Hand-over after the visit to the appliance brand

They sell household appliances only online and want a robot vacuum cleaner that also mops, doing both in one pass. Plan for 60,000 a year.

What it has to do:
- Drive under furniture with 85 mm free height and between chair legs 400 mm apart.
- Weigh no more than 3.2 kg without water, as people lift it with one hand.
- Run on 14.4 V, draw 25 W at work and clean for two hours on a charge.
- Reach 3,500 Pa of suction and travel at 0.25 m/s or more.
- Hold at least 0.5 L of dust and 0.3 L of water. Both must be emptied and filled at the sink, with the robot left on the floor.
- Cross door thresholds up to 20 mm.
- Stay off stairs, and stop its drives when picked up.
- Clean in orderly rows and along skirting boards.

It must use their present dock. This has two sprung contacts, 72 mm apart, that touch the robot from below at 8 to 12 mm above the floor, 46 mm behind its foremost point. It gives 19 V and 0.6 A. Their magnetic boundary tape must be respected too.

Homes are dry and heated, with hard floors, short rugs and a lot of pet hair. Expect a full charge's work on most days.

Each robot travels alone by courier, so the box will be dropped. The battery must be cut off in transit and its pack must pass UN 38.3. Their returns are mostly for tangled hair, scratched tops and worn parts. The top should still look new after a year under sofas, and owners should clean or change whatever wears with a screwdriver at most.

---

**What the floor asks for**

I plan for 2.75 kg dry, which is 27 N. I put about 10 N on each drive wheel and 7 N on a castor in front. A full tank behind the axle takes some 3 N off the castor (3.4 N × 92 / 116 mm), so the heavy parts go forward: battery, blower and wheel motors all lie 55 to 72 mm ahead of the axle.

With a tyre friction of 0.8 the two wheels can push 16 N. Cloth, brushes and rolling should take 3 to 4 N. The hard case is the threshold.

**Height and plan**

A laser turret would give the best rows, but needs about 20 mm above the roof. Under 85 mm that leaves 65 mm for the body. My stack needs more: the main board lies at 59 mm, above battery and air duct, its tallest plugs reach 68 and the shell's underside is at 70.5. I steer by gyroscope and wheel encoders, and the top comes out at 75 mm.

The top is a 2 mm toughened glass disc, set flush in the shell's rim so that the rim guards its edge. Acrylic would be about 180 g lighter, but sofas would scratch it. The glass lies on elastic tape.

For dust and water I consider two bins that swap in one bay. Each could be larger, but then one pass can't do both jobs. I stack them in one drawer that slides out to the rear: the tank below, right over the mop, and the dust box welded on as its lid. A finger presses a latch down 3 mm against 3 to 4 N and pulls the drawer out. The filler rises through the dust box, so the tank is filled upright with the lid shut.

**Wheels beside a 150 mm roller**

A motor on the wheel's own axis is the obvious drive. The wheel's inner side is at x = 104 mm and a size 370 motor with encoder is 37 mm long, so it would reach x = 67, where the main roller still runs. I put the motor 55 mm ahead, on the pivot of a swinging arm outboard of the wheel, and fill the arm with three spur stages: 12:48, 12:48 and 12:44, or 58.7:1.

- Speed: 5,200 / 58.7 = 89 rpm on a 65 mm tyre, 0.30 m/s.
- Torque: 3.5 mN m × 58.7, less losses, is about 0.15 N m, or 4.6 N per wheel. The tyre slips at 8 N, which takes 0.26 N m. The motor's stall torque would give about 0.7 N m, so the wheel slips before the motor stalls.

The output gear runs in a 688 ball bearing beside the wheel and a plain bore in the cover. The gears are acetal; motor pinion and cover are nylon, which runs better on acetal than acetal does on itself. The two slower stages are acetal on acetal and rely on grease. A lip on the hub overlaps the bearing boss by 1.4 mm to keep hair out.

A tension spring pulls the arm down with 12.4 N on a 34.6 mm lever, or 7.8 N at the wheel. That is less than the 10 N it carries, so on level floor the body rides on firm stops and the roller keeps its height. The wheel can drop 25 mm, where some 6 N remain, and a lift switch then stops the drives.

**Roller, air and water**

The roller is 38.4 mm across. Its two TPE blades end 0.1 mm above a hard floor, and its two bristle strips reach 1 mm further. A toothed belt, 14:40, bridges the 38 mm to a motor above; gears would need idlers there. The motor slides in slots to tension the belt. Felt washers guard both ends, and the guard unclips by hand to free the roller.

Air goes through the roller chamber, a flap, dust box, mesh, HEPA filter and duct to a bought blower at 30,000 rpm. A peristaltic pump in a dry corner of the drawer feeds four drip holes through channels of equal length.

Two side brushes reach 7 mm past the body's sides.

**Bumper, sill and stairs**

The bumper wraps the front half, slides 3 mm and works a switch through a sprung 40 mm arm on each side. It ends 21.5 mm above the floor, so a 20 mm sill passes under it and meets a 48° ramp on the chassis. Lifting the nose there takes about 5 N × tan(48° + 17°) = 11 N. With 3 to 4 N of drag that is just within the 16 N of grip, and above the motors' rated 9 N, so they can do it only briefly.

Four infrared cliff sensors look down near the front rim. The front pair sits 24 mm ahead of the castor's contact. Braking from 0.3 m/s takes 8 mm at full grip, which leaves about 50 ms to react.

**Making it**

At 60,000 a year most of my own pieces are injection moulded, with 0.6° of draft and walls mostly of 1.5 to 2 mm. Housings, shell, bumper and drawer are ABS. Left and right wheel arms and housings are mirrored; gears, covers and hubs serve both sides. Roller core, blades and guard lip are extruded and cut. Gaskets are die-cut foam, squeezed by about a third. The castor's stem is cold headed, the charging pads are stamped brass. Motors, blower, pump, battery, bearings, belt, filters and switches are bought.

**Wiring, assembly, service**

One board lies across the front half with sockets along its edges. The wheel leads meet the motors 10 mm from the pivot, so the arm's 26° moves them under 5 mm. The pack's current runs through a 5 A fuse and a rocker switch underneath, which cuts everything in transit.

The chassis takes castor, sensors, roller deck, wheel arms and their housings, side drives, blower and duct, then the board. The drawer and the top follow, with six screws from below. The bumper comes next; its lead is folded, so it can be plugged in while the bumper is still 80 mm away. Battery, roller, guard, brushes and mop come last, from below.

The castor roller pulls out by hand, each side brush has one screw and the battery door four.

**Check against the brief**

- 85 mm height: met, 75.8 over the button's bezel.
- 400 mm gap: met, 344 over the turning brushes.
- 3.2 kg: met on my estimate of 2.75 kg; to be weighed.
- Two hours at 25 W: not shown, even when new. 14.4 V × 3.5 Ah = 50.4 Wh, or 2.0 hours, which leaves nothing for the pack's tolerance or the way back to the dock. Cells of 2,600 mAh, of the same size, would hold 37 Wh and last 1.5 hours. As the pack gives two hours at best, the controller slows the fan on bare floor: a mean draw of 20 W still gives two hours with a fifth of the charge lost to age. A timed run has to show it.
- 3,500 Pa: missed at the roller, since the blower's rating is no more and mesh, filter and duct take their share. It needs a stronger blower, chosen by tests there, which may draw more at full suction but must keep the robot's mean draw within 20 W, or the two hours are lost.
- 0.25 m/s: met, 0.30.
- Dust 0.5 L: met, about 172 cm² × 36 mm = 0.62 L.
- Water 0.3 L: met, about 214 cm² × 16 mm plus the filler's neck = 0.35 L. At the pump's 6 mL/min it lasts 58 minutes, so a long wet run needs the pump pulsed.
- Emptying and filling at the sink: met, the drawer goes there alone.
- 20 mm thresholds: missed on a square edge, and the weakest point. The sill clears the bumper, but a smooth tyre would need a friction of tan 67° = 2.4 to climb a square edge. Only the tyre's knobs or a rounded sill can help. The tyre needs coarser knobs that hook over the edge, sized by test; the wheel arch may have to grow.
- Stairs: to be tested, forward and in reverse. Nothing looks down behind, where mop, main switch and speaker leave no room for sensors, so the controller lets the wheels turn back only over floor the robot has just crossed. Set into the dock by hand, it would back out blind and could fall on someone. So after any lift or switch-on it must first drive 0.3 m forward, as a turn on the spot carries a wheel up to 120 mm back. In the dock it then only charges, and asks through its speaker to be set on the floor.
- Stop when lifted: met by the two lift switches. A dropped wheel presses its switch 1.8 mm, and it trips at 0.8.
- Rows, skirting boards and boundary tape: sensors and brushes are there; to be tested.
- Short rugs: missed while mopping, as nothing lifts the wet cloth off them. The mop needs a lift, unless the brand accepts that owners take it off first; I have yet to ask.
- Top like new after a year: not shown. The glass resists scratches, but the chromed bezel stands 0.8 mm above it and rubs first. The button in it stands 0.5 mm proud too. Both must be sunk flush or prove themselves in rubbing tests.
- Dock: contacts met, pads 72 mm apart, 46 mm behind the front and 9.6 mm above the floor. Current to be tested: the charger gives the pack 0.56 A, which at 16.8 V draws about 0.55 A of the dock's 0.6 A and leaves little for the electronics. Their 3.3 V supply can take 0.1 A at full load, so the charger must first be set down to 0.5 A.
- Cut-off in transit: met. UN 38.3, courier drops, tangling hair and daily wear: to be tested, the drops once the box's padding is designed.
- Owner's care: met for roller, brushes, filters, mop, castor roller and battery, by hand or with a screwdriver. Missed for the tyres and the roller's belt: a wheel has no room to slide off its axle, nor the belt's cover to come off, until the top and a wheel housing are out. Wheel, arm and housing must unscrew downward as one, with a plug that parts from below, through an opening that also bares the belt's cover. That cover must clip on, as no screwdriver fits in sideways there; the chassis's stiffness has to be worked out and a change of belt tried. The brushed motors and the pump's tube wear too, and aren't made for owners to change: their makers must state a life that suits up to about 910 hours a year (2.5 a day, a new pack's time at 20 W), or they must become changeable.

**Short of suction, stuck at the sill**

The model that follows lacks three changes: the stronger blower, the tyre's coarser knobs, and the wheels and belt that owners can change from below. All three hold up its release, because the brief isn't met without them. The mop's lift, the bezel and the charger's setting are open as well.

design.py (build123d, millimetres) builds the pieces and their assembly, and ends with product, the parts list, where each made piece names the folder of its shop programs. Its other words: bodies: what moves as one, the first standing still; joins: how the copies of a body hold; joints: a tree, each at 0 in the pose drawn; stops: copies that meet at the end of a range; couples: gears, screws, belts and cables; followers: pushed along until they touch; rolls: how it runs on the floor; springs: their two ends; cables: drawn only; order: each copy with the way it comes from, and how far; show: about six seconds of the product at work; along: threaded on before the wire is fixed; limbs: a latch, tab or flap that bends as part of its piece; yearly: how many are made in a year; spec: the ratings, loads, sizes and flows of such a product; drives: what moves each axis; tools: tool points with their payload. Part 1 of 4:

FILE: design.py
"""Slim round robot vacuum and mop. X is right, Y forward, Z up; the origin lies on the floor under the centre of the glass."""
from math import acos, asin, atan2, cos, degrees, hypot, pi, radians, sin, sqrt, tan

from build123d import *


# ---- Skin
HEIGHT = 75
GLASS_R, GLASS_T = 150.3, 2
RIM_IN, RIM_R, RIM_UNDER = 150.9, 155.5, 72.6
CREST_Z, SHOULDER_Z = 73.2, 71.4  # crest and outer edge of the bumper and of the rear band
REAR_R, BUMPER_R = 162.6, 166
CURL_AT, CURL_CENTRE = 8, 90  # the bumper's ends curl in from this angle, about a centre this far out
GAP_SLANT, BUMPER_END_Y, SKIRT_END_Y, NOTCH_Y = 16, 2, -5.6, (-5.5, 2)  # the end gaps, at the rim's edge
NICK_AT, STRIP_END_Y = (149.8, -15), -1.8  # the pry nicks in the rim; the dark strip that shows in the end gaps
BUTTON_Y, BUTTON_PITCH, BUTTON_TRAVEL = 93, 18, 0.3
BEZEL_W, BEZEL_L, CAP_W = 19, 38, 14
WINDOW_Z, WINDOW_FROM = (46, 62), 22  # dark sensor window
VENT_Z, VENT_Y = range(30, 51, 5), ((-84, -64), (-61, -41))  # exhaust slots

# ---- Mouldings and screws
WALL, DRAFT = 2, 0.6
LEAN = tan(radians(DRAFT))
SHUT_OFF = 3  # the lean of edges along which a mould's halves shut on each other
VESTIGE = 0.8  # room left in front of a neighbour's gate
COVE, RIB_COVE = 0.8, 0.5  # radii of the inside corners between walls, and at ribs and close seats
BELLY, DECK, ROOF = 10, 12, 70.5  # underside and top of the floor, underside of the upper shell
PILOT, CLEAR, BOSS = 2.35, 3.2, 6.2  # for tapping screws 2.9
SMALL_PILOT, SMALL_CLEAR, SMALL_BOSS = 1.8, 2.5, 4.8  # for tapping screws 2.2
FLAT_HEAD, SMALL_FLAT_HEAD = (5.5, 0.4), (3.8, 0.3)  # diameter and rim of their countersunk heads, ISO 7050
GRIP = 0.04  # interference of seats whose piece is also keyed, knurled or shut in
SIDES = (1, -1)  # right, left
BEZEL_SLEEVE, BEZEL_ARM, COLLAR_Z = 16.9, 3, ROOF - 1.5  # the bezel snaps under a collar of the shell
BEZEL_BARB_Z, BEZEL_FOOT = COLLAR_Z - 0.35, COLLAR_Z - 1.2  # its barbs leave room for the tape under the glass
CAP_FLANGE_Z = BEZEL_FOOT - 0.5  # under the bezel, so that no tolerance holds the keys down
CAP_EAR_X, CAP_POST_Z = 13.5, 65.3  # the cap's ears hang loosely on two posts of the shell

# ---- Wheel modules
WHEEL_D, WHEEL_W, WHEEL_X, RIM_D, KNOBS = 65, 16, 112, 54, 24
AXLE_Z, PIVOT_Z, DROP = WHEEL_D / 2, 27, 26
STAGES = ((0.5, 12, 48), (0.6, 12, 48), (0.8, 12, 44))  # module, pinion teeth, wheel teeth
SHIFT, BACKLASH = 0.3, 0.15
GEAR_AT = [sum(m * (a + b) / 2 for m, a, b in STAGES[:k]) for k in range(4)]
ARM_L = GEAR_AT[3]
ARM_TILT = degrees(asin((AXLE_Z - PIVOT_Z) / ARM_L))
PIVOT_Y = ARM_L * cos(radians(ARM_TILT))
ARM_X, CASE_T, CASE_W, ARM_W = 121.5, 1.6, 15.2, 17
NOSE_R, TAIL_R, JOURNAL_D, SLEEVE_L = 14.5, 20.5, 27.6, 21.5
ARM_LUGS = ((22.5, 15.4), (22.5, -15.4), (ARM_L + 22, 0))
WHEEL_MOTOR_D, WHEEL_MOTOR_L, WHEEL_MOTOR_HOLES = 24.4, 30.8, ((0, 8.5), (0, -8.5))  # motor size 370
ENCODER_MOUTH = -10.2  # the encoder's socket opens outward, across the motor's axis
BEARING_W, AXLE_END, GEAR_PIN_Z = -0.8, -10.8, 0.8  # along the axle from the arm's inner face
PINION_Z, PINION_L, MOTOR_SHAFT_D, SHAFT_FLAT = 2, 3.4, 2, 0.3
GEAR_HUB_R = 4.6  # the hubs overhang their thrust pads, and are gated there
HORN_L, HORN_BACK = 35.5, 3
HOOD_X, HOOD_Y, HOOD_T, HOOD_Z = (100.5, 142), (-36, 73), 1.8, AXLE_Z + TAIL_R
HOOD_EARS, HOOD_EAR_Z = ((146.5, 36), (121, -40.5), (96, 73)), 23
SPRING_X, SPRING_POST_Y = 134.7, -29
SPRING_Z = PIVOT_Z + HORN_L * cos(radians(DROP / 2))
LIFT_SWITCH_AT = (125.4, PIVOT_Y - 11.15, HOOD_Z + HOOD_T + 2.9)

# ---- Castor
CASTOR_Y, CASTOR_D, CASTOR_W, TRAIL = 122, 18, 16, 6
WELL_D, WELL_Z, STEM_D, STEM_Z, STEM_TOP, SOCKET_Z = 44, 26, 4, 19.3, 38.5, 36
CASTOR_AXLE_D, CASTOR_AXLE_L, CASTOR_DISH_Z, CASTOR_SLIT_Y = 3, 22, 12.5, 0.5 - TRAIL

# ---- Roller deck
ROLLER_Y, ROLLER_Z, ROLLER_D, ROLLER_L, CORE_D, CORE_BORE = 5, 19.3, 38.4, 150, 20, 6
CHAMBER_R, CHAMBER_X, TRAY_T = 20.5, (-77.8, 89), 1.8
OPENING_X, OPENING_Y = (-77.8, 92), (-22.5, 32)
THROAT_Y, SPOUT_W, SPOUT_Z = -23, 17.5, (36, 51)
TRAY_SCREWS = ((-70, -26), (72, -26), (-60, 35.3), (84, 35.3))
GUARD_Z, GUARD_RAMP, GUARD_CATCHES, CATCH_Z, CLIP_W, CLIP_Y = 4, 30, (-58, 58), 19, 12, OPENING_Y[0] + 0.3
GUARD_TONGUES, GUARD_FRONT = (-44, 44), (OPENING_Y[1] - 1.8, OPENING_Y[1] - 0.3)  # the tongues stand on the guard's front wall
ROLLER_MOTOR_AT, ROLLER_MOTOR_D, ROLLER_MOTOR_L, ROLLER_MOTOR_X = (27, 50.4), 27.7, 47, -78.4  # motor size 395
ROLLER_MOTOR_HOLES = ((8, 0), (-8, 0))
BELT_PITCH, BELT_W, PULLEY_TEETH, BELT_X, BELT_TAKE_UP = 2, 5, (14, 40), -86, 0.7  # GT2 belt, six teeth in mesh
PULLEY_R = [n * BELT_PITCH / 2 / pi - 0.25 for n in PULLEY_TEETH]
BELT_SPAN = hypot(ROLLER_MOTOR_AT[0] - ROLLER_Y, ROLLER_MOTOR_AT[1] - ROLLER_Z)
BELT_TILT = degrees(atan2(ROLLER_MOTOR_AT[0] - ROLLER_Y, ROLLER_MOTOR_AT[1] - ROLLER_Z))
BELT_CASE_X, BELT_LUGS = (-80, -92.5), ((16, 22), (-16, 22), (0, 21))

# ---- Side brushes
BRUSH_AT, BRUSH_R, BRUSH_ARMS, BRUSH_ARM_R, BRUSH_Z, BRISTLE_Z = (94, 90), 78, 2, 28, 6.5, 0.55  # the tips reach 7 past the side
SIDE_MOTOR_TURN, SIDE_MOTOR_OFFSET, SIDE_EARS, SIDE_EAR_Z = 149, 17.5, ((-16.2, 0), (8.7, 16.5), (8.7, -16.5)), 18

# ---- Air path
FAN_AT, FAN_D, FAN_Z, MOUNT_D = (42, 72), 58, (22, 41), 40
DUCT_X, DUCT_Z, DUCT_NOSE, DUCT_T = (22, 74), (43, 57.5), 19, 1.5
DUCT_POSTS = ((16, 39), (69.5, 39), (36, 106))

# ---- Container and mop
BAY_X, BAY_Y, RAIL_X, BAY_Z, PORT_Y = 96, -32, 91, 68.2, -30.5
RAIL_FLARE, RAIL_LEAD = 3, 12  # lead-in of the rails' tips and of the tank's rebates
BOX_X, BOX_Y, BOX_R, BOX_T = 95.3, -34.3, 162.2, 1.5
TANK_Z, BOX_Z, LID_Z, SEAL_Y = 27.6, 63.5, 65.4, -34
BOX_FLOOR, LID_TOP = TANK_Z + BOX_T, LID_Z + WALL
NICHE_R, NICHE_ANGLE, NICHE_W, LID_CATCH_Z, LID_HOOKS, LID_HOOK_Z, LID_RIB = 159.2, 22.5, 18, 55, range(-62, 83, 48), 61, 8
FILTER_X, FILTER_Y, MESH_Y = (21.8, 93), (-56, -46), (-59, -56)
LID_FOAM, PORT_FOAM, FILTER_FOAM, FILTER_GAP = 3, 5, 3, 1.9  # each is squeezed by about a third
PUMP_ROOM, PUMP_AT, PUMP_PORTS, PUMP_EARS, PUMP_EAR_Z = (-36, -63.5), (-45, -50, 49), (6, -6), ((-23, 10), (-23, -10)), 40
CONTACT_AT, CONTACT_PITCH, FLAP_W, FLAP_Z, FLAP_T = (-80, 58.5), 4, 37.6, (34, 52, 56), 0.5  # the flap's foot, root and top
LATCH_X, LATCH_Y, LATCH_PLAY, LATCH_POST_Y, LATCH_Z, LATCH_TRAVEL = 13, -143, 0.15, -150, 39, 3
FINGER_X, FINGER_Z, NOSE_BACK_R, NOSE_Y, NOSE_RAMP = 10.5, 50, 159.6, -150, 25  # the latch's finger hold and its two noses
FILLER_AT, FILLER_D, FILLER_WELL_D, FILLER_Z, FILLER_NECK = (36, -118), 12, 22, 59.5, 4
VENT_AT, BREATHER_AT, OUTLET_SEAT_Z = (-85, -57), (-62, 45), 16.5
MOP_PEGS, MOP_PEG_D, MOP_SOCKET_D, MOP_SOCKET_Z = ((60, -78), (-60, -78), (0, -128)), 6, 9, 15
MOP_X, MOP_Y, MOP_R, MOP_Z = 120, -43, 156, 4.2
DRIP_PITCH, DRIP_Y, BRANCH_Y, CHANNEL_PINS = 60, -66.5, -62, ((-75, -58), (75, -58))

# ---- Bumper's works
BUMP, BUMPER_Z, STRIP_IN = 3, 23.5, 159.6  # a threshold of 20 passes under the bumper
RAMP_R, RAMP_FROM, LEDGE_R, LEDGE_Z = (153.3, 162.8), 32.5, 160.4, BUMPER_Z - WALL - 0.1  # and meets the ramp; ramp and ledges carry the bumper
STRIP_SCREW_R, STRIP_SCREW_ANGLES, STRIP_BOSS_Z = 161.5, (21, 50, 77, 103, 130, 159), BUMPER_Z + 9.5
BUMPER_GATE_Y = BUMPER_R - WALL - 0.8  # on a rib inside, over a pocket in the strip
TONGUE_AT, TONGUE_W, SLEEVE_D = (76, 126.5), 11, 6
LEVER_AT, LEVER_L, LEVER_T, LEVER_Z, LEVER_H, LEVER_TIP = (52, 124), 40, 3.5, 37.5, 6, 4
LEVER_REACH = BUMPER_R - WALL - (LEVER_Z + LEVER_H / 2 - BUMPER_Z) * LEAN - LEVER_TIP
LEVER_TURN = degrees(atan2(*LEVER_AT[::-1]) - acos((LEVER_REACH**2 - hypot(*LEVER_AT) ** 2 - LEVER_L**2) / (2 * hypot(*LEVER_AT) * LEVER_L)))
LEVER_SWITCH, LEVER_SPRING, LEVER_SPRING_L = (17, -4.4), 25, 9
SIDE_WALL_R = 152.5  # leaves the bumper's ends room to swing in
SWITCH_HOLES, SWITCH_H = ((0.25, -4.9), (-6.25, -4.9)), 5.8  # subminiature long-stroke microswitch, from its plunger
SWITCH_TIP, SWITCH_STROKE, SWITCH_TAGS = 2.6, 2.1, (-8.1, -3, 2.1)  # it trips at 0.8; a dropped wheel presses it 1.8; common, open and closed tag
SWITCH_PEG, SWITCH_PILOT = 1.9, 1.45  # a peg in its first hole, a tapping screw 1.8 in the second

# ---- Electrics
BOARD_X, BOARD_Y, BOARD_CORNER, BOARD_Z, BOARD_T = 80, (42, 124), 18, 59, 1.6
BOARD_SCREWS = ((75, 47), (-75, 47), (52, 110), (-52, 110))
BATTERY_X, BATTERY_Y, BATTERY_Z = (-66.8, 4.8), (47.6, 86.4), 51
PACK, PACK_PAD = (70, 37), 3  # length and square section of four cells 18650; the foam under them
PLUG_X, PLUG_Y, PLUG_Z, BATTERY_PLUG_AT = (-45, -10), 95.5, 36, (-19, 91.7)
DOOR_X, DOOR_Y, DOOR_SCREWS = (-70, 8), (40.5, 97), ((-56, 44.3), (-4, 44.3), (-56, 92), (0, 92))
PAD_AT, PAD_W, PAD_T, PAD_TAB = (36, 120), 15, 0.4, 5
CLIFF_R, CLIFF_ANGLES, CLIFF_Z, CLIFF_SCREW, CLIFF_SOCKET = 147, ((36, 90), (72, -90), (108, 90), (144, -90)), 21, 16, 10.2
SPEAKER_AT, SPEAKER_D, TAPE_SENSOR_Y = (-122, -68), 23, 149.7
MAIN_SWITCH_AT, MAIN_SWITCH_Z = (130, -60.5), 15.3
CLIFF_BOARD, CLIFF_EYE, CLIFF_LENS_Z = (-8, CLIFF_SCREW + 3.2, -5.2, 5.2), 3.7, BELLY + 1.3
PILLARS, PILLAR_Z = [(s * x, y) for x, y in ((29, 138), (149, -24), (112, -100)) for s in SIDES], 60


# ---- Sketches
def polar(r, angle, x=0, y=0):
    return x + r * cos(radians(angle)), y + r * sin(radians(angle))


def pair(*points):
    """The points, and their mirror images on the left."""
    return [(s * x, y) for s in SIDES for x, y in points]


def rect(x0, x1, y0, y1, r=0):
    with BuildSketch() as sketch:
        with Locations(((x0 + x1) / 2, (y0 + y1) / 2)):
            RectangleRounded(abs(x1 - x0), abs(y1 - y0), r) if r else Rectangle(abs(x1 - x0), abs(y1 - y0))
    return sketch.face()


def square(a, r=0):
    return rect(-a / 2, a / 2, -a / 2, a / 2, r)


def disc(d, x=0, y=0):
    with BuildSketch() as sketch:
        with Locations((x, y)):
            Circle(d / 2)
    return sketch.face()


def discs(d, points):
    return [disc(d, *p) for p in points]


def upward(face):
    return face if face.normal_at().Z > 0 else Face(Wire([e.reversed() for e in face.outer_wire().order_edges()[::-1]]))


def outline(*corners):
    area = sum(a[0] * b[1] - b[0] * a[1] for a, b in zip(corners, corners[1:] + corners[:1]))
    return Face(Wire.make_polygon(corners if area > 0 else corners[::-1]))


def hull(*circles):
    """The outline of a band round circles (x, y, r), taken anticlockwise."""
    ways = [degrees(atan2(b[1] - a[1], b[0] - a[0]) - acos((a[2] - b[2]) / hypot(b[0] - a[0], b[1] - a[1]))) for a, b in zip(circles, circles[1:] + circles[:1])]
    edges = []
    for k, (x, y, r) in enumerate(circles):
        start, sweep, (nx, ny, nr) = ways[k - 1], (ways[k] - ways[k - 1]) % 360, circles[(k + 1) % len(circles)]
        edges.append(Edge.make_three_point_arc(*(polar(r, start + sweep * t, x, y) for t in (0, 0.5, 1))))
        edges.append(Edge.make_line(polar(r, ways[k], x, y), polar(nr, ways[k], nx, ny)))
    return Face(Wire(edges))


def cornered(face, r):
    return face.fillet_2d(r, face.vertices())


def slot(d, a, b):
    return hull((*a, d / 2), (*b, d / 2))


def pill(width):
    """An outline parallel to the button's bezel."""
    return slot(width, (0, (BEZEL_W - BEZEL_L) / 2), (0, (BEZEL_L - BEZEL_W) / 2))


def flatted(d, across):
    return (disc(d) & rect(-d, d, -across / 2, across / 2)).face()


def one_flat(d, depth):
    return (disc(d) & rect(-d, d / 2 - depth, -d, d)).face()


def gear(module, teeth, shift):
    """Involute teeth of 20 degrees. A pinion has a tooth on +X, a wheel a gap."""
    pitch_r, pressure = module * teeth / 2, radians(20)
    base, tip, root = pitch_r * cos(pressure), pitch_r + module * (1 + shift), pitch_r - module * (1.25 - shift)
    involute = lambda a: tan(a) - a
    half = lambda r: degrees((pi / 2 + 2 * shift * tan(pressure) - BACKLASH / 2) / teeth + involute(pressure) - involute(acos(min(base / r, 1))))
    foot, edges = max(base, root), []
    for k in range(teeth):
        at = (k + (shift < 0) / 2) * 360 / teeth
        for s in SIDES:
            edges.append(Edge.make_three_point_arc(*(polar(r, at + s * half(r)) for r in (foot, (foot + tip) / 2, tip))))
            if foot > root:
                edges.append(Edge.make_line(polar(root, at + s * half(foot)), polar(foot, at + s * half(foot))))
        edges.append(Edge.make_line(polar(tip, at - half(tip)), polar(tip, at + half(tip))))
        edges.append(Edge.make_line(polar(root, at + half(foot)), polar(root, at + 360 / teeth - half(foot))))
    return upward(Face(Wire(edges)))


# ---- Features. Each starts at its root, the first level given, and narrows by its draft toward the second.
ALONG_X, ALONG_Y = Plane.YZ, Plane.XZ  # sketches in (y, z) at levels x; sketches in (x, z) at levels -y


def drawn(face, z0, z1, draft=DRAFT, on=Plane.XY):
    face, rise = upward(face), (0, 0, abs(z1 - z0))
    solid = Solid.extrude_taper(face, rise, draft) if draft else Solid.extrude(face, rise)
    return on * (Pos(0, 0, z0) * (solid if z1 > z0 else solid.mirror(Plane.XY)))


def turned(*profile, start=0, arc=360):
    """A profile of (r, z) revolved about Z."""
    return Rot(0, 0, start) * Solid.revolve(Plane.XZ * outline(*profile), arc, Axis.Z)


def inside_corners(shape):
    """The edges along which two faces meet in a sharp inside corner."""
    normals, corners = {}, ShapeList()
    for face in shape.faces():
        for edge in face.edges():
            normal = face.normal_at(edge @ 0.5)
            if edge in normals and normal.cross(edge % 0.5).dot(normals[edge]) > 0.5:
                corners.append(edge)
            normals[edge] = normal
    return corners


def at_level(edges, z):
    return ShapeList(e for e in edges if all(abs((e @ t).Z - z) < 0.01 for t in (0, 0.5, 1)))


def rooted(solid, r=COVE):
    """A wall or boss with fillets in its inside corners and round its foot."""
    z = round(solid.bounding_box().min.Z, 2)
    floor = drawn(square(400), z, z - 1, 0)
    standing = solid.fuse(floor).clean()
    return standing.fillet(r, inside_corners(standing)).cut(floor)


def blunted(solid, r=COVE, axis=Axis.Z):
    """A well, or the room in it, with the edges of its far end rounded."""
    return solid.fillet(r, solid.faces().sort_by(axis)[-1].edges())


def many(faces):
    return faces if isinstance(faces, list) else [faces]


def pad(faces, z0, z1, draft=DRAFT, on=Plane.XY):
    add([drawn(f, z0, z1, draft, on) for f in many(faces)])


def pocket(faces, z0, z1, draft=DRAFT, on=Plane.XY):
    add([drawn(f, z0, z1, draft, on) for f in many(faces)], mode=Mode.SUBTRACT)


def cut(solids):
    add(solids, mode=Mode.SUBTRACT)


def both(*shapes):
    """The shapes, and their mirror images on the left."""
    return [*shapes, *(s.mirror(Plane.YZ) for s in shapes)]


def bore(d, points, z0, z1, lead=0.3, on=Plane.XY, lean=0):
    """Holes from z0 to z1, with a lead-in chamfer at z0."""
    way = 1 if z1 > z0 else -1
    tool = turned((0, z0), (d / 2 + lead, z0), (d / 2, z0 + way * lead), (d / 2 - lean * abs(z1 - z0), z1), (0, z1))
    cut([on * (Pos(*p) * tool) for p in points])


def pilot(d, points, z0, z1, on=Plane.XY):
    """Drafted holes for tapping screws."""
    bore(d, points, z0, z1, on=on, lean=LEAN)


def countersink(d, head, points, z0, z1):
    """Holes upward from z0 to z1, for flush heads of 90 degrees."""
    r, rim = head[0] / 2, z0 + head[1]
    tool = turned((0, z0), (r + 0.1, z0), (r + 0.1, rim - 0.1), (d / 2, rim + r - d / 2), (d / 2, z1), (0, z1))
    cut([Pos(*p) * tool for p in points])


def peg(d, points, z0, z1, lead=0.3, on=Plane.XY):
    """Straight pegs from z0 to z1, chamfered at the tip."""
    way = 1 if z1 > z0 else -1
    tool = turned((0, z0), (d / 2, z0), (d / 2, z1 - way * lead), (d / 2 - lead, z1), (0, z1))
    add([on * (Pos(*p) * tool) for p in points])


def round_about(count, shape, start=0):
    return [Rot(0, 0, start + k * 360 / count) * shape for k in range(count)]


def spot(place, x=0, y=0, z=0):
    """Where a point of a placed piece lies in the product."""
    return tuple((place * Pos(x, y, z)).position)


# ---- Places of the modules
ORIGIN, FLIP = [(0, 0)], Rot(180, 0, 0)
ARM = {s: Location(Plane((s * ARM_X, PIVOT_Y, PIVOT_Z), (0, -cos(radians(ARM_TILT)), sin(radians(ARM_TILT))), (s, 0, 0))) for s in SIDES}
AXLE = {s: ARM[s] * Pos(ARM_L, 0) for s in SIDES}
WHEEL_DRIVE = {s: ARM[s] * Rot(0, 0, 90 - s * 90) for s in SIDES}  # both motors have their socket on top
HORN = Rot(0, 0, -90 - DROP / 2 + ARM_TILT)  # on the right arm: X runs up the horn, Y to the rear
SIDE_DRIVE = {s: Pos(s * BRUSH_AT[0], BRUSH_AT[1]) * Rot(0, 0, 90 + s * (SIDE_MOTOR_TURN - 90)) for s in SIDES}
BRUSH = {s: Pos(s * BRUSH_AT[0], BRUSH_AT[1]) * Rot(0, 0, degrees(atan2(BRUSH_AT[1], s * BRUSH_AT[0])) + 90) for s in SIDES}
LEVER = {s: Pos(s * LEVER_AT[0], LEVER_AT[1], LEVER_Z) * Rot(0, 0, s * LEVER_TURN) * Rot(0, 90 - s * 90, 0) for s in SIDES}
BUMP_SWITCH = {s: LEVER[s] * Pos(*LEVER_SWITCH) for s in SIDES}
LIFT_SWITCH = {s: Pos(s * LIFT_SWITCH_AT[0], *LIFT_SWITCH_AT[1:]) * Rot(0, 90 - s * 90, 0) for s in SIDES}
CLIFF = [Pos(*polar(CLIFF_R, a)) * Rot(0, 0, a + turn) for a, turn in CLIFF_ANGLES]
BELT_PLANE = Plane((0, ROLLER_Y, ROLLER_Z), (0, cos(radians(BELT_TILT)), -sin(radians(BELT_TILT))), (1, 0, 0))  # levels are x; Y points at the motor
BELT = Location(BELT_PLANE)
ROLLER = Pos(0, ROLLER_Y, ROLLER_Z) * Rot(0, 90, 0)
CASTOR = Pos(0, CASTOR_Y)
CASTOR_AXLE = Pos(0, CASTOR_Y - TRAIL, CASTOR_D / 2) * Rot(0, 90, 0)
PUMP = Pos(*PUMP_AT)
BATTERY_AT = (sum(BATTERY_X) / 2, sum(BATTERY_Y) / 2)
STRIP_SCREWS = [polar(STRIP_SCREW_R, a) for a in STRIP_SCREW_ANGLES]
SIDE_SCREWS = [spot(SIDE_DRIVE[s], *p)[:2] for s in SIDES for p in SIDE_EARS]
CLIFF_SCREWS = [spot(place, CLIFF_SCREW)[:2] for place in CLIFF]
LIFT_SCREWS, BUMP_SCREWS = ([spot(switch[s], *SWITCH_HOLES[1])[:2] for s in SIDES] for switch in (LIFT_SWITCH, BUMP_SWITCH))
PUMP_SCREWS = [spot(PUMP, *p)[:2] for p in PUMP_EARS]
PIPES = [spot(PUMP, 0, y)[:2] for y in PUMP_PORTS]  # intake, outlet
BUTTONS = [(0, BUTTON_Y + s * BUTTON_PITCH / 2) for s in SIDES]
CAP_POSTS = pair((CAP_EAR_X, BUTTON_Y))
NICHES = [Rot(0, 0, s * NICHE_ANGLE - 90) for s in SIDES]  # X points out of the container's back
FLAP = Pos(0, BOX_Y - BOX_T, BOX_Z) * Rot(90 - DRAFT, 0, 0) * Pos(0, -BOX_Z)  # on the inside of the dust box's front wall
MOP_SOCKETS = [*MOP_PEGS, PIPES[1]]
DRIPS = pair((DRIP_PITCH / 2, DRIP_Y), (DRIP_PITCH * 1.5, DRIP_Y))


# ---- Upper shell, glass and button
SKIRT_TOP = REAR_R - (ROOF - BELLY) * LEAN


def behind_gap(y, lean):
    """All that lies behind a slanted end face which meets the rim at y, and moves forward by lean for each mm down."""
    face = Plane((RIM_R, y, CREST_Z), z_dir=(sin(radians(GAP_SLANT)), cos(radians(GAP_SLANT)), lean))
    right = Solid.make_box(200, 260, 120, Plane((0, -200, -10))).split(face, Keep.BOTTOM)
    return right.fuse(right.mirror(Plane.YZ)).clean()


def shell_room(r):
    """A cone that has the radius r under the roof, and the skirt's draft."""
    return turned((0, 0), (r + ROOF * LEAN, 0), (r - 2 * LEAN, ROOF + 2), (0, ROOF + 2))


def bay_opening():
    return drawn(rect(-BAY_X - 1, BAY_X + 1, -230, -110), BELLY - 1, BAY_Z)


def make_upper_shell():
    glass_z, inner = HEIGHT - GLASS_T, SKIRT_TOP - WALL
    with BuildPart() as shell:
        # Rear band and skirt, closed by a wall at each end
        add(turned((RIM_R - 1.3, ROOF), (RIM_R + 0.1, ROOF), (RIM_R + 0.1 + (ROOF - BELLY) * LEAN, BELLY), (REAR_R, BELLY), (SKIRT_TOP, ROOF),
                   (SKIRT_TOP - 0.1, SHOULDER_Z), (160.3, CREST_Z), (158.3, CREST_Z), (156, 72.4), (RIM_R, RIM_UNDER), (RIM_R - 1.3, RIM_UNDER), start=179, arc=182))
        add(behind_gap(SKIRT_END_Y, LEAN), mode=Mode.INTERSECT)
        cut(shell_room(inner) & behind_gap(SKIRT_END_Y - WALL, LEAN) & drawn(square(400), 0, ROOF, 0))
        fillet(inside_corners(shell.part), RIB_COVE)
        cut(bay_opening())
        pocket([rect(*y, z - 1, z + 1) for y in VENT_Y for z in VENT_Z], -170, 170, 0, ALONG_X)
        # Deck, whose edge stops the bumper's lip, and the rim round the glass
        deck = turned((0, ROOF), (RIM_R - BUMP + 0.25, ROOF), (RIM_R - BUMP + 0.3, RIM_UNDER), (RIM_R, RIM_UNDER), (RIM_R, 73.9), (RIM_R - 0.4, 74.6),
                      (RIM_R - 1.3, HEIGHT), (RIM_IN + 0.1, HEIGHT), (RIM_IN, glass_z), (0, glass_z))
        add(deck.fillet(RIB_COVE, inside_corners(deck)))
        rise = 6 * tan(radians(GAP_SLANT))
        notch = outline((RIM_R - 6, NOTCH_Y[0] + rise), (RIM_R + 6, NOTCH_Y[0] - rise), (RIM_R + 6, NOTCH_Y[1] - rise), (RIM_R - 6, NOTCH_Y[1] + rise))
        cut(both(drawn(notch, HEIGHT, HEIGHT - 1.3, 0), drawn(disc(5, *NICK_AT), HEIGHT, HEIGHT - 1.2, 0)))
        pad(Pos(0, BUTTON_Y) * pill(BEZEL_SLEEVE + 3), ROOF, COLLAR_Z, 0)
        pocket(Pos(0, BUTTON_Y) * pill(BEZEL_SLEEVE + 0.3), COLLAR_Z, glass_z)
        # Ribs and screw bosses
        pad([rect(x - 0.7, x + 0.7, -120, -34) for x in range(-80, 81, 20)] + [rect(-88, 88, y - 0.7, y + 0.7) for y in range(-115, -34, 20)], ROOF, ROOF - 2.2, 0)
        add(turned((150, ROOF), (152, ROOF), (151.85, 58), (150.15, 58), start=28, arc=124))
        pad(discs(BOSS + 0.3, PILLARS), ROOF, PILLAR_Z)
        fillet([e for e in inside_corners(shell.part) if e.length > 100 and hypot(*tuple(e @ 0.5)[:2]) < RIM_R - 1], RIB_COVE)
        pilot(PILOT, PILLARS, PILLAR_Z, ROOF - 0.5)
        pad(discs(SMALL_BOSS, CAP_POSTS), ROOF, CAP_POST_Z)
        pilot(SMALL_PILOT, CAP_POSTS, CAP_POST_Z, CAP_POST_Z + 6.7)
    return shell.part


def make_glass():
    with BuildPart() as glass:
        with BuildSketch(Plane.XY.offset(HEIGHT - GLASS_T)):
            Circle(GLASS_R)
        extrude(amount=GLASS_T)
        chamfer(glass.edges().sort_by(Axis.Z)[-1], 0.3)
        pocket(Pos(0, BUTTON_Y) * pill(BEZEL_W - 1), HEIGHT, HEIGHT - GLASS_T, 0)
    return glass.part


def bezel_bore():
    return drawn(pill(CAP_W + 0.85), BEZEL_FOOT, HEIGHT + 0.8)


def make_bezel():
    root, reach = BEZEL_SLEEVE / 2 - 0.5, BEZEL_SLEEVE / 2 + 0.5
    with BuildPart() as bezel:
        pad(pill(BEZEL_W), HEIGHT, HEIGHT + 0.8, 0)
        fillet(bezel.edges().group_by(Axis.Z)[-1], 0.6)
        pad(pill(BEZEL_SLEEVE), HEIGHT, BEZEL_FOOT)
        # Two arms, slit free of the sleeve, carry the barbs
        pocket([rect(-10, 10, s * BEZEL_ARM, s * (BEZEL_ARM + 1.2)) for s in SIDES], BEZEL_FOOT, HEIGHT - 0.2)
        barb = outline((root, BEZEL_BARB_Z), (reach, BEZEL_BARB_Z), (reach, BEZEL_BARB_Z - 0.15), (reach - 0.55, BEZEL_FOOT), (root, BEZEL_FOOT))
        add(both(drawn(barb, 0.2 - BEZEL_ARM, BEZEL_ARM - 0.2, 0, ALONG_Y)))
        cut(bezel_bore())
    return bezel.part


def make_button_cap():
    flange_z, top, stems = CAP_FLANGE_Z, HEIGHT + 0.5, [(0, y - BUTTON_Y) for _, y in BUTTONS]
    with BuildPart() as cap:
        pad(pill(CAP_W + 0.1), flange_z, top)
        fillet(cap.edges().group_by(Axis.Z)[-1], 0.4)
        pad([pill(CAP_W + 2.6), slot(9, *pair((CAP_EAR_X, 0)))], flange_z, flange_z - 1.2, 0)
        pocket(discs(SMALL_BOSS + 0.8, pair((CAP_EAR_X, 0))), flange_z, flange_z - 1.2, 0)
        pocket(pill(CAP_W - 2.8), flange_z - 1.2, top - 1.8)
        pad(discs(3.2, stems), top - 1.8, BOARD_Z + BOARD_T + 5)
        fillet(at_level(inside_corners(cap.part), top - 1.8), COVE)
        fillet(at_level(inside_corners(cap.part), flange_z), 0.3)
        pocket(slot(1, (-5, 0), (5, 0)), top, top - 0.8, 0)
    return cap.part


# ---- Bumper
def bumper_sweep(*profile, curl=22):
    """A profile swept round the front, with both ends curled in."""
    end = Pos(*polar(CURL_CENTRE, CURL_AT)) * turned(*((r - CURL_CENTRE, z) for r, z in profile), start=CURL_AT - curl, arc=curl)
    return turned(*profile, start=CURL_AT, arc=180 - 2 * CURL_AT).fuse(*both(end))


def bumper_face(z, depth=0):
    """A profile point of the bumper's drafted outer face, or that far inside it."""
    return BUMPER_R - (z - BUMPER_Z) * LEAN - depth, z


def bumper_band(z0, z1, depth0, depth1, start, flare=0):
    return turned(bumper_face(z0 - flare, depth0), bumper_face(z0, depth1), bumper_face(z1, depth1), bumper_face(z1 + flare, depth0), start=start, arc=180 - 2 * start)


def bumper_ends():
    return behind_gap(BUMPER_END_Y, -0.04)


def make_bumper():
    low, high = WINDOW_Z
    with BuildPart() as bumper:
        add(bumper_sweep(bumper_face(BUMPER_Z), bumper_face(SHOULDER_Z), (163.8, CREST_Z), (161.5, CREST_Z), (RIM_R + 0.2, 71.4), (RIM_R + 0.2, 70.1),
                         bumper_face(69.7, WALL), bumper_face(BUMPER_Z, WALL)))
        fillet(inside_corners(bumper.part), COVE)
        cut([bumper_ends(), drawn(disc(2 * RIM_R + 0.6), 60, 80, 0)])
        # Frame, recess and opening of the sensor window
        add(bumper_band(low - 3, high + 3, 1, 3.4, WINDOW_FROM - 2, 0.2))
        cut(bumper_band(low, high, -0.5, WALL, WINDOW_FROM, 0.2))
        cut(bumper_band(low + 2.7, high - 2.7, 1, 4, WINDOW_FROM + 2, 0.2))
        # Bosses for the lower strip
        slope = turned((155, BUMPER_Z), (170, BUMPER_Z), (170, STRIP_BOSS_Z + 0.9), (155, STRIP_BOSS_Z))
        add([drawn(slot(SMALL_BOSS, polar(STRIP_SCREW_R, a), polar(STRIP_SCREW_R + 1.4, a)), STRIP_BOSS_Z + 1, BUMPER_Z) & slope for a in STRIP_SCREW_ANGLES])
        pilot(SMALL_PILOT, STRIP_SCREWS, BUMPER_Z, STRIP_BOSS_Z - 1)
        add(drawn(slot(2.2, (0, BUMPER_GATE_Y), (0, BUMPER_GATE_Y + 1.2)), STRIP_BOSS_Z + 1, BUMPER_Z) & slope)  # the gate's rib
    return bumper.part


def make_bumper_strip():
    x, y = TONGUE_AT
    with BuildPart() as strip:
        add(bumper_sweep((STRIP_IN, BUMPER_Z), (BUMPER_R, BUMPER_Z), (BUMPER_R, BUMPER_Z - 0.7), (BUMPER_R - 1.6, BUMPER_Z - WALL), (STRIP_IN, BUMPER_Z - WALL)))
        add(both(turned((RIM_R + 0.9, BUMPER_Z), (161, BUMPER_Z), (161, BUMPER_Z - WALL), (RIM_R + 0.9, BUMPER_Z - WALL), start=-4, arc=9)))
        cut(behind_gap(STRIP_END_Y, 0))
        cut(both(turned((RIM_R, 0), (STRIP_IN + 1.7, 0), (STRIP_IN + 1.7, 30), (RIM_R, 30), start=22.5, arc=9)))  # room for the wheel housings
        # Slotted tongues and screw holes
        tongue = (slot(TONGUE_W, (x, y), (x, 170)) & disc(2 * STRIP_IN + 4)).face()
        add(both(drawn(tongue, BUMPER_Z, BUMPER_Z - WALL, 0)))
        pad(discs(5.6, STRIP_SCREWS), BUMPER_Z, BUMPER_Z - WALL, 0)
        pocket([slot(SLEEVE_D + 0.6, (s * x, y + 0.3), (s * x, y + BUMP - 0.3)) for s in SIDES], BUMPER_Z, BUMPER_Z - WALL, 0)
        countersink(SMALL_CLEAR, SMALL_FLAT_HEAD, STRIP_SCREWS, BUMPER_Z - WALL, BUMPER_Z)
        pocket(disc(3.4, 0, BUMPER_GATE_Y), BUMPER_Z, BUMPER_Z - VESTIGE, 0)  # room for the vestige of the bumper's gate
    return strip.part


def make_sensor_window():
    with BuildPart() as window:
        add(bumper_band(WINDOW_Z[0] + 0.1, WINDOW_Z[1] - 0.1, 0.1, WALL, WINDOW_FROM + 0.1))
    return window.part


def make_sensor_strip():
    low, high = WINDOW_Z
    with BuildPart() as strip:
        add(bumper_band(low + 0.5, high - 0.5, 3.4, 4, WINDOW_FROM + 3))
        eye = drawn(rect(-4, 4, low + 5.5, high - 5.5, 1), bumper_face(low, 4)[0], bumper_face(high, 2.3)[0], 0, ALONG_X)
        add([Rot(0, 0, a) * eye for a in range(30, 151, 15)])
        pad(rect(-7, 7, 157.5, 161.7), low + 4, high - 5, 0)
    return strip.part


def make_bumper_sleeve():
    with BuildPart() as sleeve:
        add(turned((CLEAR / 2, 0), (4.8, 0), (4.8, 1.2), (SLEEVE_D / 2, 1.2), (SLEEVE_D / 2, 3.3), (SLEEVE_D / 2 - 0.3, 3.6), (CLEAR / 2, 3.6)))
    return sleeve.part


def make_bumper_arm():
    with BuildPart() as arm:
        for way in SIDES:
            pad([rect(0, LEVER_L, -LEVER_T / 2, LEVER_T / 2), disc(9), disc(2 * LEVER_TIP, LEVER_L)], 0, way * LEVER_H / 2, 0)
        pad(rect(LEVER_SPRING - 1.6, LEVER_SPRING + 1.6, 0, -LEVER_T / 2 - 2.5, 0.6), -0.8, 0.8, 0)
        pocket([disc(5.25), disc(4, LEVER_L)], -LEVER_H, LEVER_H, 0)
    return arm.part


# ---- Chassis
POSTS = [(p, BOARD_Z) for p in BOARD_SCREWS] + [(p, DUCT_Z[0]) for p in DUCT_POSTS]
CHANNEL_Z, TONGUE_BOSS_Z = BUMPER_Z + 0.2, BUMPER_Z + 9


def channel(grow, z):
    """The housing of a bumper's tongue, or the room in it; the mould shuts on its leaning mouth."""
    x, y = TONGUE_AT
    return drawn(rect(x - 6 - grow, x + 6 + grow, y - 9 - grow, 170, 2 + grow), z, CHANNEL_Z + grow)


def channel_mouth():
    return drawn(disc(2 * RIM_R + 2), BELLY, CHANNEL_Z + WALL, SHUT_OFF + 2)


def ramp_sector():
    """All that lies between the ramp's ends, which lean for the mould's shut-off."""
    end = Plane((0, 0, LEDGE_Z), z_dir=(*polar(1, RAMP_FROM + 90), -tan(radians(SHUT_OFF))))
    right = Solid.make_box(300, 300, LEDGE_Z - BELLY, Plane((0, 0, BELLY))).split(end, Keep.TOP)
    return right.fuse(right.mirror(Plane.YZ)).clean()


def under_ramp():
    """The room under the ramp, up to the middle of its wall."""
    foot, crest = (r - 1 for r in RAMP_R)
    return turned((foot, BELLY), (300, BELLY), (300, LEDGE_Z), (crest, LEDGE_Z), (crest, LEDGE_Z - 0.8), arc=180) & ramp_sector()


def switch_well(grow):
    return Pos(*MAIN_SWITCH_AT) * rect(-8.5 - grow, 8.5 + grow, -12 - grow, 12 + grow, 2 + grow)


def chassis_hollows():
    """The wells, recesses and cores that open to the underside."""
    return [
        drawn(rect(*DOOR_X, *DOOR_Y, 3), BELLY, DECK, 0),
        blunted(drawn(rect(*BATTERY_X, *BATTERY_Y, 2), DECK, BATTERY_Z)),
        drawn(rect(*PLUG_X, BATTERY_Y[1] - 4, PLUG_Y, 2), DECK, PLUG_Z),
        blunted(drawn(disc(WELL_D, 0, CASTOR_Y), BELLY, WELL_Z)),
        blunted(drawn(switch_well(0), BELLY, MAIN_SWITCH_Z), RIB_COVE),
        *both(blunted(channel(0, BELLY), RIB_COVE) & channel_mouth()),
        *(blunted(drawn(disc(8.2, *p), BELLY, PILLAR_Z - WALL), RIB_COVE) for p in PILLARS),
        *(blunted(drawn(disc(5, *p), BELLY, z - 12)) for p, z in POSTS),
        *(blunted(drawn(disc(5, *p), BELLY, LEVER_Z - 5.5)) for p in pair(LEVER_AT)),
    ]


def gable(half, x0, x1):
    """The outline of a saddle, or of the wheel housing's notch over it."""
    return drawn(rect(x0 - 5, x1 + 5, PIVOT_Y - half, PIVOT_Y + half), DECK, PIVOT_Z, SHUT_OFF) & drawn(rect(x0, x1, 0, 100), DECK, PIVOT_Z)


def saddle(x, half, d):
    """The lower half of one bearing of a wheel arm."""
    return gable(half, x, x + HOOD_T) - drawn(disc(d + 0.2, PIVOT_Y, PIVOT_Z), x - 1, x + 3, 0, ALONG_X)

def make_chassis():
    top, floor_r, lever_z = ROOF - 0.4, REAR_R - WALL - 0.4, LEVER_Z - LEVER_H / 2
    lever = Pos(*LEVER_AT) * Rot(0, 0, LEVER_TURN)
    switch_z = LEVER_Z - SWITCH_H / 2
    with BuildPart() as chassis:
        # Floor and rim walls
        pad(disc(2 * RAMP_R[0]), BELLY, DECK, 0)
        pad((disc(2 * floor_r) & rect(-170, 170, -170, -11)).face(), BELLY, DECK, 0)
        wall = lambda r, t, z: ((r - t, DECK), (r, DECK), (r - (z - DECK) * LEAN, z), (r - t + (z - DECK) * LEAN, z))
        sill = lambda r: ((150, BELLY), (r - 1.2, BELLY), (r, BELLY + 1.2), (r, DECK), (150, DECK))
        add(both(turned(*sill(RIM_R), start=-8, arc=9), turned(*sill(LEDGE_R), start=1, arc=RAMP_FROM - 1)))
        ledge = rooted(turned(*wall(LEDGE_R, WALL, LEDGE_Z)), RIB_COVE) & turned(*wall(LEDGE_R, 8, LEDGE_Z), start=1, arc=RAMP_FROM - 1)
        add(both(ledge, turned(*wall(LEDGE_R, 8, LEDGE_Z), start=RAMP_FROM - 0.8, arc=0.8)))
        cut(under_ramp())
        foot, crest = RAMP_R
        ramp = (foot - 2.7, BELLY), (foot, BELLY), (crest, LEDGE_Z - 0.8), (crest, LEDGE_Z), (crest - 2.7, LEDGE_Z), (crest - 2.7, LEDGE_Z - 0.8)
        dish = turned(*ramp).fuse(drawn(disc(2 * foot), BELLY, DECK, 0)).clean()
        add(dish.fillet(COVE, at_level(inside_corners(dish), DECK)) & ramp_sector())
        add(both(rooted(turned(*wall(SIDE_WALL_R, 2.4, top), start=-8, arc=20) & drawn(rect(140, 170, -16, 27), DECK, top))))
        # Walls of the container bay
        sides = both(drawn(rect(BAY_X, BAY_X + 2.6, -140, -5), DECK, top), drawn(rect(BAY_X, BAY_X + 2.6, -8, 38), DECK, 23))
        front = drawn(rect(-BAY_X - 1.6, BAY_X + 1.6, BAY_Y, BAY_Y + 2.6), DECK, BAY_Z - 0.2)
        add(rooted(front.fuse(*sides).clean()) & drawn(disc(2 * floor_r - 0.8), DECK, top))
        pocket(rect(SEAL_FACE[0] - 1, SEAL_FACE[1] + 1, BAY_Y - 2, BAY_Y + 5), BAY_Z, SEAL_FACE[2] - 1)
        pocket(rect(CONTACT_AT[0] - 7.3, CONTACT_AT[0] + 7.3, BAY_Y - 2, BAY_Y + 5), BAY_Z, CONTACT_AT[1] - 2.5)
        # Wells, pillars and posts
        add(rooted(drawn(rect(DOOR_X[0] - WALL, DOOR_X[1] + WALL, DOOR_Y[0] - WALL, DOOR_Y[1] + WALL, 5), DECK, DECK + WALL, 0)))
        battery = drawn(rect(BATTERY_X[0] - WALL, BATTERY_X[1] + WALL, BATTERY_Y[0] - WALL, BATTERY_Y[1] + WALL, 4), DECK + WALL, BATTERY_Z + WALL)
        plug = drawn(rect(PLUG_X[0] - WALL, PLUG_X[1] + WALL, BATTERY_Y[1] - 4, PLUG_Y + WALL, 4), DECK + WALL, PLUG_Z + WALL)
        add(rooted(blunted(battery, COVE + WALL).fuse(plug).clean()))
        add(rooted(drawn(switch_well(WALL), DECK, MAIN_SWITCH_Z + WALL)))
        add(rooted(blunted(drawn(disc(WELL_D + 2 * WALL, 0, CASTOR_Y), DECK, WELL_Z + WALL), COVE + WALL)))
        add(rooted(drawn(disc(STEM_D + 4.4, 0, CASTOR_Y), WELL_Z + WALL, SOCKET_Z)))
        cross = drawn(rect(-4, 4, 104, 106), WELL_Z + WALL, BOARD_Z).fuse(drawn(rect(-1, 1, 102, 108), WELL_Z + WALL, BOARD_Z))
        add(rooted(cross.clean(), RIB_COVE))
        add(both((rooted(channel(WALL, DECK)) & channel_mouth()) - under_ramp()))
        add([rooted(drawn(disc(11.6, *p), DECK, PILLAR_Z + 1.5)) for p in PILLARS] + [rooted(drawn(disc(8.4, *p), DECK, z)) for p, z in POSTS])
        pad(slot(4, BOARD_SCREWS[0], DUCT_POSTS[1]), DECK, DUCT_Z[0] - 0.5)
        pad(slot(4.4, BOARD_SCREWS[1], (BATTERY_X[0], BATTERY_Y[0] + 1)), DECK, BATTERY_Z + WALL)
        bosses = [(pair(*HOOD_EARS), HOOD_EAR_Z), (SIDE_SCREWS, SIDE_EAR_Z), (DOOR_SCREWS, 22), (pair(TONGUE_AT), TONGUE_BOSS_Z)]
        add([rooted(drawn(disc(BOSS, *p), DECK, z), RIB_COVE) for points, z in bosses for p in points])
        add([rooted(drawn(boss, DECK, CLIFF_Z), RIB_COVE) for boss in discs(SMALL_BOSS + 0.2, CLIFF_SCREWS)])
        add(both(saddle(HOOD_X[0], 15.7, JOURNAL_D), saddle(HOOD_X[1] - HOOD_T, 4.8, 4)))
        add(Pos(*FAN_AT) * rooted(turned((MOUNT_D / 2 + 0.2, DECK), (MOUNT_D / 2 + 2, DECK), (MOUNT_D / 2 + 1.9, 18), (MOUNT_D / 2 + 0.4, 18)), RIB_COVE))
        add(rooted(drawn(disc(SPEAKER_D + 3.2, *SPEAKER_AT), DECK, 15, 0), RIB_COVE))
        pocket(disc(SPEAKER_D + 0.6, *SPEAKER_AT), 15, DECK, 2.5)
        # Pivots, switch stands, spring seats and stops of the bumper arms
        add(both(rooted(drawn(disc(8.4, *LEVER_AT), DECK, lever_z))))
        peg(5, pair(LEVER_AT), lever_z, lever_z + LEVER_H + 0.3)
        seat_y, hole_y = -LEVER_T / 2 - LEVER_SPRING_L, LEVER_SWITCH[1] + SWITCH_HOLES[0][1]
        add(both(drawn(lever * rect(LEVER_SWITCH[0] - 8.5, LEVER_SPRING - 3.4, hole_y - 1.5, hole_y + 1.5), DECK, switch_z)))
        add(both(drawn(lever * rect(LEVER_SWITCH[0] - 0.7, LEVER_SWITCH[0] + 1.2, hole_y, hole_y + 4.5), DECK, switch_z)))
        pad(discs(SMALL_BOSS - 0.2, BUMP_SCREWS), DECK, switch_z)
        peg(SWITCH_PEG, pair(spot(BUMP_SWITCH[1], *SWITCH_HOLES[0])[:2]), switch_z, switch_z + 4)
        pilot(SWITCH_PILOT, BUMP_SCREWS, switch_z, switch_z - 6)
        add(both(drawn(lever * rect(LEVER_SPRING - 4.4, LEVER_SPRING + 4.4, seat_y - 2, seat_y + 2.2), DECK, LEVER_Z + 3)))
        cut(both(drawn(lever * rect(LEVER_SPRING - 2.7, LEVER_SPRING + 2.7, seat_y - 0.03, seat_y + 4), LEVER_Z + 3, LEVER_Z - 2.6)))
        add(both(drawn(lever * rect(LEVER_SPRING - 2, LEVER_SPRING + 1, LEVER_T / 2 + 0.3, LEVER_T / 2 + 2.6), CHANNEL_Z, LEVER_Z + 1),
                 drawn(lever * rect(LEVER_SPRING - 1.5, LEVER_SPRING + 0.5, 0, LEVER_T / 2 + 1), CHANNEL_Z, TONGUE_BOSS_Z - 0.5)))
        # Ribs across the floor
        add(both(*(rooted(drawn(rib, DECK, 18), RIB_COVE) for rib in (rect(BAY_X + 1, 148, -47, -45.6), rect(BAY_X + 1, 128, -88, -86.6)))))
        cut(chassis_hollows())
        # Openings in the floor
        inner, outer = HOOD_X[0] + HOOD_T, HOOD_X[1] - HOOD_T
        wheel = outline((inner, -33.5), (outer, -33.5), (outer, 60), (ARM_X - 1, 60), (ARM_X - 1, 37), (inner, 37))
        grille = [(SPEAKER_AT[0] + x, SPEAKER_AT[1] + y) for x in (-4, 0, 4) for y in (-4, 0, 4)]
        tabs = [rect(s * PAD_AT[0] + e * (PAD_W / 2 - 1.3), s * PAD_AT[0] + e * (PAD_W / 2 + 0.1), PAD_AT[1] - PAD_TAB / 2 - 0.15, PAD_AT[1] + PAD_TAB / 2 + 0.15)
                for s in SIDES for e in SIDES]
        tip_x = RAIL_X + RAIL_FLARE
        tip_y = -sqrt(floor_r**2 - tip_x**2)
        rail = [(tip_x, -170), (tip_x, tip_y - 0.5), (RAIL_X, tip_y + RAIL_LEAD), (RAIL_X, BAY_Y)]
        bay = outline(*rail, *[(-x, y) for x, y in rail[::-1]])
        gates = [(DOOR_X[1], sum(DOOR_Y) / 2), (OPENING_X[1], sum(OPENING_Y) / 2)]  # of the battery door and the roller guard
        pocket([Pos(*p) * rect(-VESTIGE, VESTIGE, -3.5, 3.5, 0.5) for p in gates], DECK, BELLY, 0)
        pocket([bay, *discs(BOSS + 0.3, TRAY_SCREWS)], DECK, DECK + COVE, 0)  # clear of the walls' fillets
        pocket([bay, rect(*OPENING_X, *OPENING_Y), rect(-95, OPENING_X[0] + 1, -12, 22), *both(wheel), *tabs, *clip_notches(),
                *(place * rect(-7.65, 7.65, -4.15, 4.15, 1.6) for place in CLIFF),
                *discs(11.4, pair(BRUSH_AT)), *discs(2, grille)], DECK, BELLY, 0)
        pocket(Pos(*BATTERY_PLUG_AT) * rect(-5.15, 5.15, -3.05, 3.05), PLUG_Z + WALL, PLUG_Z, 0)
        pocket(Pos(*MAIN_SWITCH_AT) * rect(-6.45, 6.45, -9.6, 9.6), MAIN_SWITCH_Z + WALL, MAIN_SWITCH_Z, 0)
        # Screw holes and the castor's bore
        countersink(CLEAR, FLAT_HEAD, TRAY_SCREWS, BELLY, DECK)
        bore(BOSS + 0.4, PILLARS, PILLAR_Z + 1.5, PILLAR_Z, 0.5)
        pocket(discs(CLEAR, PILLARS), PILLAR_Z, PILLAR_Z - WALL, 0)
        pilot(PILOT, BOARD_SCREWS, BOARD_Z, BOARD_Z - 10)
        pilot(PILOT, DUCT_POSTS, DUCT_Z[0], DUCT_Z[0] - 10)
        pilot(PILOT, pair(*HOOD_EARS), HOOD_EAR_Z, DECK)
        pilot(PILOT, SIDE_SCREWS, SIDE_EAR_Z, BELLY)
        pilot(PILOT, DOOR_SCREWS, DECK, 22)
        pilot(PILOT, pair(TONGUE_AT), CHANNEL_Z, TONGUE_BOSS_Z)
        pilot(SMALL_PILOT, CLIFF_SCREWS, CLIFF_Z, DECK)
        pilot(SMALL_PILOT, pair(LEVER_AT), lever_z + LEVER_H + 0.3, lever_z - 1.2)
        bore(STEM_D + 0.2, [(0, CASTOR_Y)], WELL_Z, SOCKET_Z)
    return chassis.part


def make_battery_door():
    with BuildPart() as door:
        pad(rect(DOOR_X[0] + 0.25, DOOR_X[1] - 0.25, DOOR_Y[0] + 0.25, DOOR_Y[1] - 0.25, 2.8), DECK, BELLY, 0)
        countersink(CLEAR, FLAT_HEAD, DOOR_SCREWS, BELLY, DECK)
    return door.part


def make_battery_pad():
    with BuildPart() as cushion:
        pad(rect(-25, 25, -9, 9, 3), 0, PACK_PAD, 0)
    return cushion.part


def pad_profile(folded):
    """Section of a charging pad: its face, two tabs through the floor, and their ends folded over it or still straight."""
    x, t, r, lap = PAD_W / 2, PAD_T, PAD_T, 3
    with BuildSketch() as section:
        with BuildLine():
            mid, low, high = x - t / 2, BELLY - t / 2, DECK + t / 2
            straight = high + lap - (2 - pi / 2) * (r + t / 2)
            ends = [(mid, high), (mid - lap, high)] if folded else [(mid, straight)]
            path = FilletPolyline(*[(-a, b) for a, b in ends[::-1]], (-mid, low), (mid, low), *ends, radius=r + t / 2)
        trace(line_width=t)
    return section.face()


def make_charging_pad(folded=True):
    with BuildPart() as contact:
        pad(pad_profile(folded), -PAD_TAB / 2, PAD_TAB / 2, 0, ALONG_Y)
        pad(rect(-PAD_W / 2 + 1.4, PAD_W / 2 - 1.4, -PAD_W / 2, PAD_W / 2, 1), BELLY - PAD_T, BELLY, 0)
    return contact.part


def cliff_cells():
    return [drawn(rect(s * (CLIFF_EYE - 2.6), s * (CLIFF_EYE + 2.6), -2.8, 2.8, 0.8), CLIFF_Z, CLIFF_LENS_Z) for s in SIDES]


def make_cliff_holder():
    """Two light-tight cells, the wall between them reaches down past their lenses."""
    with BuildPart() as holder:
        pad(rect(-7.5, 7.5, -4, 4, 1.5), DECK, BELLY + 0.3, 0)
        pad(rect(-8.3, 8.3, -4.8, 4.8, 2), DECK, DECK + 1.2, 0)
        pad(rect(-7.6, 7.6, -4.1, 4.1, 1.5), DECK + 1.2, CLIFF_Z)
        cut(cliff_cells())
        pocket([rect(s * (CLIFF_EYE - 1.8), s * (CLIFF_EYE + 1.8), -2, 2, 0.6) for s in SIDES], BELLY, CLIFF_LENS_Z, 0)
        peg(1.8, ORIGIN, CLIFF_Z, CLIFF_Z + BOARD_T)
    return holder.part


def make_cliff_lens():
    with BuildPart() as lens:
        pad(rect(-2.4, 2.4, -2.6, 2.6, 0.8), 0, 1.2, 0)
    return lens.part


def make_cliff_board():
    with BuildPart() as board:
        with BuildSketch():
            add(rect(*CLIFF_BOARD))
            Circle(1, mode=Mode.SUBTRACT)
            with Locations((CLIFF_SCREW, 0)):
                Circle(SMALL_CLEAR / 2, mode=Mode.SUBTRACT)
        extrude(amount=BOARD_T)
    return board.part


BOARD_OUTLINE = [(BOARD_X, BOARD_Y[0]), (BOARD_X, BOARD_Y[1] - BOARD_CORNER), (BOARD_X - BOARD_CORNER, BOARD_Y[1]), (BOARD_CORNER - BOARD_X, BOARD_Y[1]),
                 (-BOARD_X, BOARD_Y[1] - BOARD_CORNER), (-BOARD_X, BOARD_Y[0])]


def make_main_board():
    with BuildPart() as board:
        with BuildSketch():
            Polygon(*BOARD_OUTLINE, align=None)
            with Locations(*BOARD_SCREWS):
                Circle(CLEAR / 2, mode=Mode.SUBTRACT)
            with Locations(*(spot(SOCKET[name], -4.6)[:2] for name in POWER_SOCKETS)):  # for the power sockets' pegs
                Circle(1.5, mode=Mode.SUBTRACT)
        extrude(amount=BOARD_T)
    return board.part


# ---- Wheel modules. An arm's X runs from the pivot to the axle, its Z outward from its inner face.
def arm_outline(inset=0):
    return hull((0, 0, NOSE_R - inset), (ARM_L, 0, TAIL_R - inset))


def arm_room():
    return drawn(arm_outline(1.5), CASE_W, CASE_T)


def make_right_wheel_arm():
    axle, step = [(ARM_L, 0)], HOOD_X[0] + HOOD_T + 0.3 - ARM_X
    with BuildPart() as arm:
        pad(arm_outline(), CASE_W, 0)
        pad(HORN * outline((12, -6), (HORN_L + 2, -4), (HORN_L + 3.5, -2.5), (HORN_L + 3.5, 1.5), (HORN_L + 2, HORN_BACK), (12, HORN_BACK)), CASE_W, CASE_W - 4)
        pad(HORN * rect(12, HORN_L - 1.5, HORN_BACK - 2, HORN_BACK), CASE_W, 2)
        pocket(HORN * disc(2.4, HORN_L, -0.5), CASE_W - 4, CASE_W)
        pad(discs(SMALL_BOSS + 0.3, ARM_LUGS), CASE_W, 0)
        cut(blunted(arm_room(), COVE, -Axis.Z))
        pad(discs(SMALL_BOSS - 0.1, ARM_LUGS), CASE_T, CASE_W)
        # The motor's sleeve is the inner pivot
        bore_r, sleeve_r = WHEEL_MOTOR_D / 2 + 0.15, NOSE_R - CASE_W * LEAN
        add(turned((bore_r, 0), (sleeve_r, 0), (sleeve_r + step * LEAN, step), (JOURNAL_D / 2 - 0.2, step),
                   (JOURNAL_D / 2 - 0.2 - (SLEEVE_L + step) * LEAN, -SLEEVE_L), (bore_r + SLEEVE_L * LEAN, -SLEEVE_L)))
        pad(disc(19.4, ARM_L), CASE_T, BEARING_W + 5.2)
        pad(disc(19.4, ARM_L), 0, BEARING_W - 1.2, 0)
        fillet([e for e in inside_corners(arm.part) if e.is_closed and (e @ 0).Z > -1], RIB_COVE)
        bore(16.02, axle, BEARING_W + 5.2, BEARING_W, lean=LEAN)  # seat of a bearing 688
        pocket([disc(13, ARM_L), disc(6.6), *discs(3.2, WHEEL_MOTOR_HOLES)], CASE_T, BEARING_W - 1.2, 0)
        pad(disc(5, GEAR_AT[1]), CASE_T, 2.1, 0)
        pad(disc(5.4, GEAR_AT[2]), CASE_T, 5.6)
        bore(1.97, [(GEAR_AT[1], 0)], 2.1, GEAR_PIN_Z, 0.2)
        bore(1.97, [(GEAR_AT[2], 0)], 5.6, GEAR_PIN_Z)
        pilot(SMALL_PILOT, ARM_LUGS, CASE_W, 6)
        pocket(discs(2.2, ARM_LUGS), 0, 4.5)
    return arm.part


def make_left_wheel_arm():
    with BuildPart() as arm:
        add(make_right_wheel_arm().mirror(Plane.XZ))
    return arm.part


def make_gear_cover():
    pins = [(u, 0) for u in GEAR_AT[1:3]]
    with BuildPart() as cover:
        pad([arm_outline(0.05), *discs(SMALL_BOSS, ARM_LUGS)], CASE_W, ARM_W, 0)
        pad(disc(5.2, GEAR_AT[1]), CASE_W, 9.9)
        pad(disc(8.4), CASE_W, 11)
        pad(disc(8.4), ARM_W, ARM_W + 1.3, 0)
        pad(disc(10, ARM_L), ARM_W, ARM_W + 0.6, 0)
        pad(discs(5, pins), ARM_W, ARM_W + 0.8, 0)
        bore(2.1, pins[:1], 9.9, ARM_W)
        bore(2.1, pins[1:], CASE_W, ARM_W, 0.2)
        # A tube keeps the pinion on its shaft
        pad(disc(4.8), 11, PINION_Z + PINION_L + 0.4)
        pocket(disc(2.6), PINION_Z + PINION_L + 0.4, 11)
        bore(4 - GRIP, ORIGIN, ARM_W + 1.3, 12.6)
        bore(6.7, [(ARM_L, 0)], CASE_W, ARM_W + 0.6)
        # The screw heads lie in rebates
        pocket(discs(SMALL_BOSS + 0.4, ARM_LUGS), ARM_W, CASE_W + 1, 0)
        pocket(discs(SMALL_CLEAR, ARM_LUGS), CASE_W, ARM_W, 0)
    return cover.part


def make_motor_pinion():
    module, teeth, _ = STAGES[0]
    with BuildPart() as pinion:
        pad(gear(module, teeth, SHIFT), 0, PINION_L, 0)
        pocket(one_flat(MOTOR_SHAFT_D - GRIP, SHAFT_FLAT), 0, PINION_L, 0)
        bore(MOTOR_SHAFT_D - GRIP, ORIGIN, 0, 0.4, 0.2)
    return pinion.part
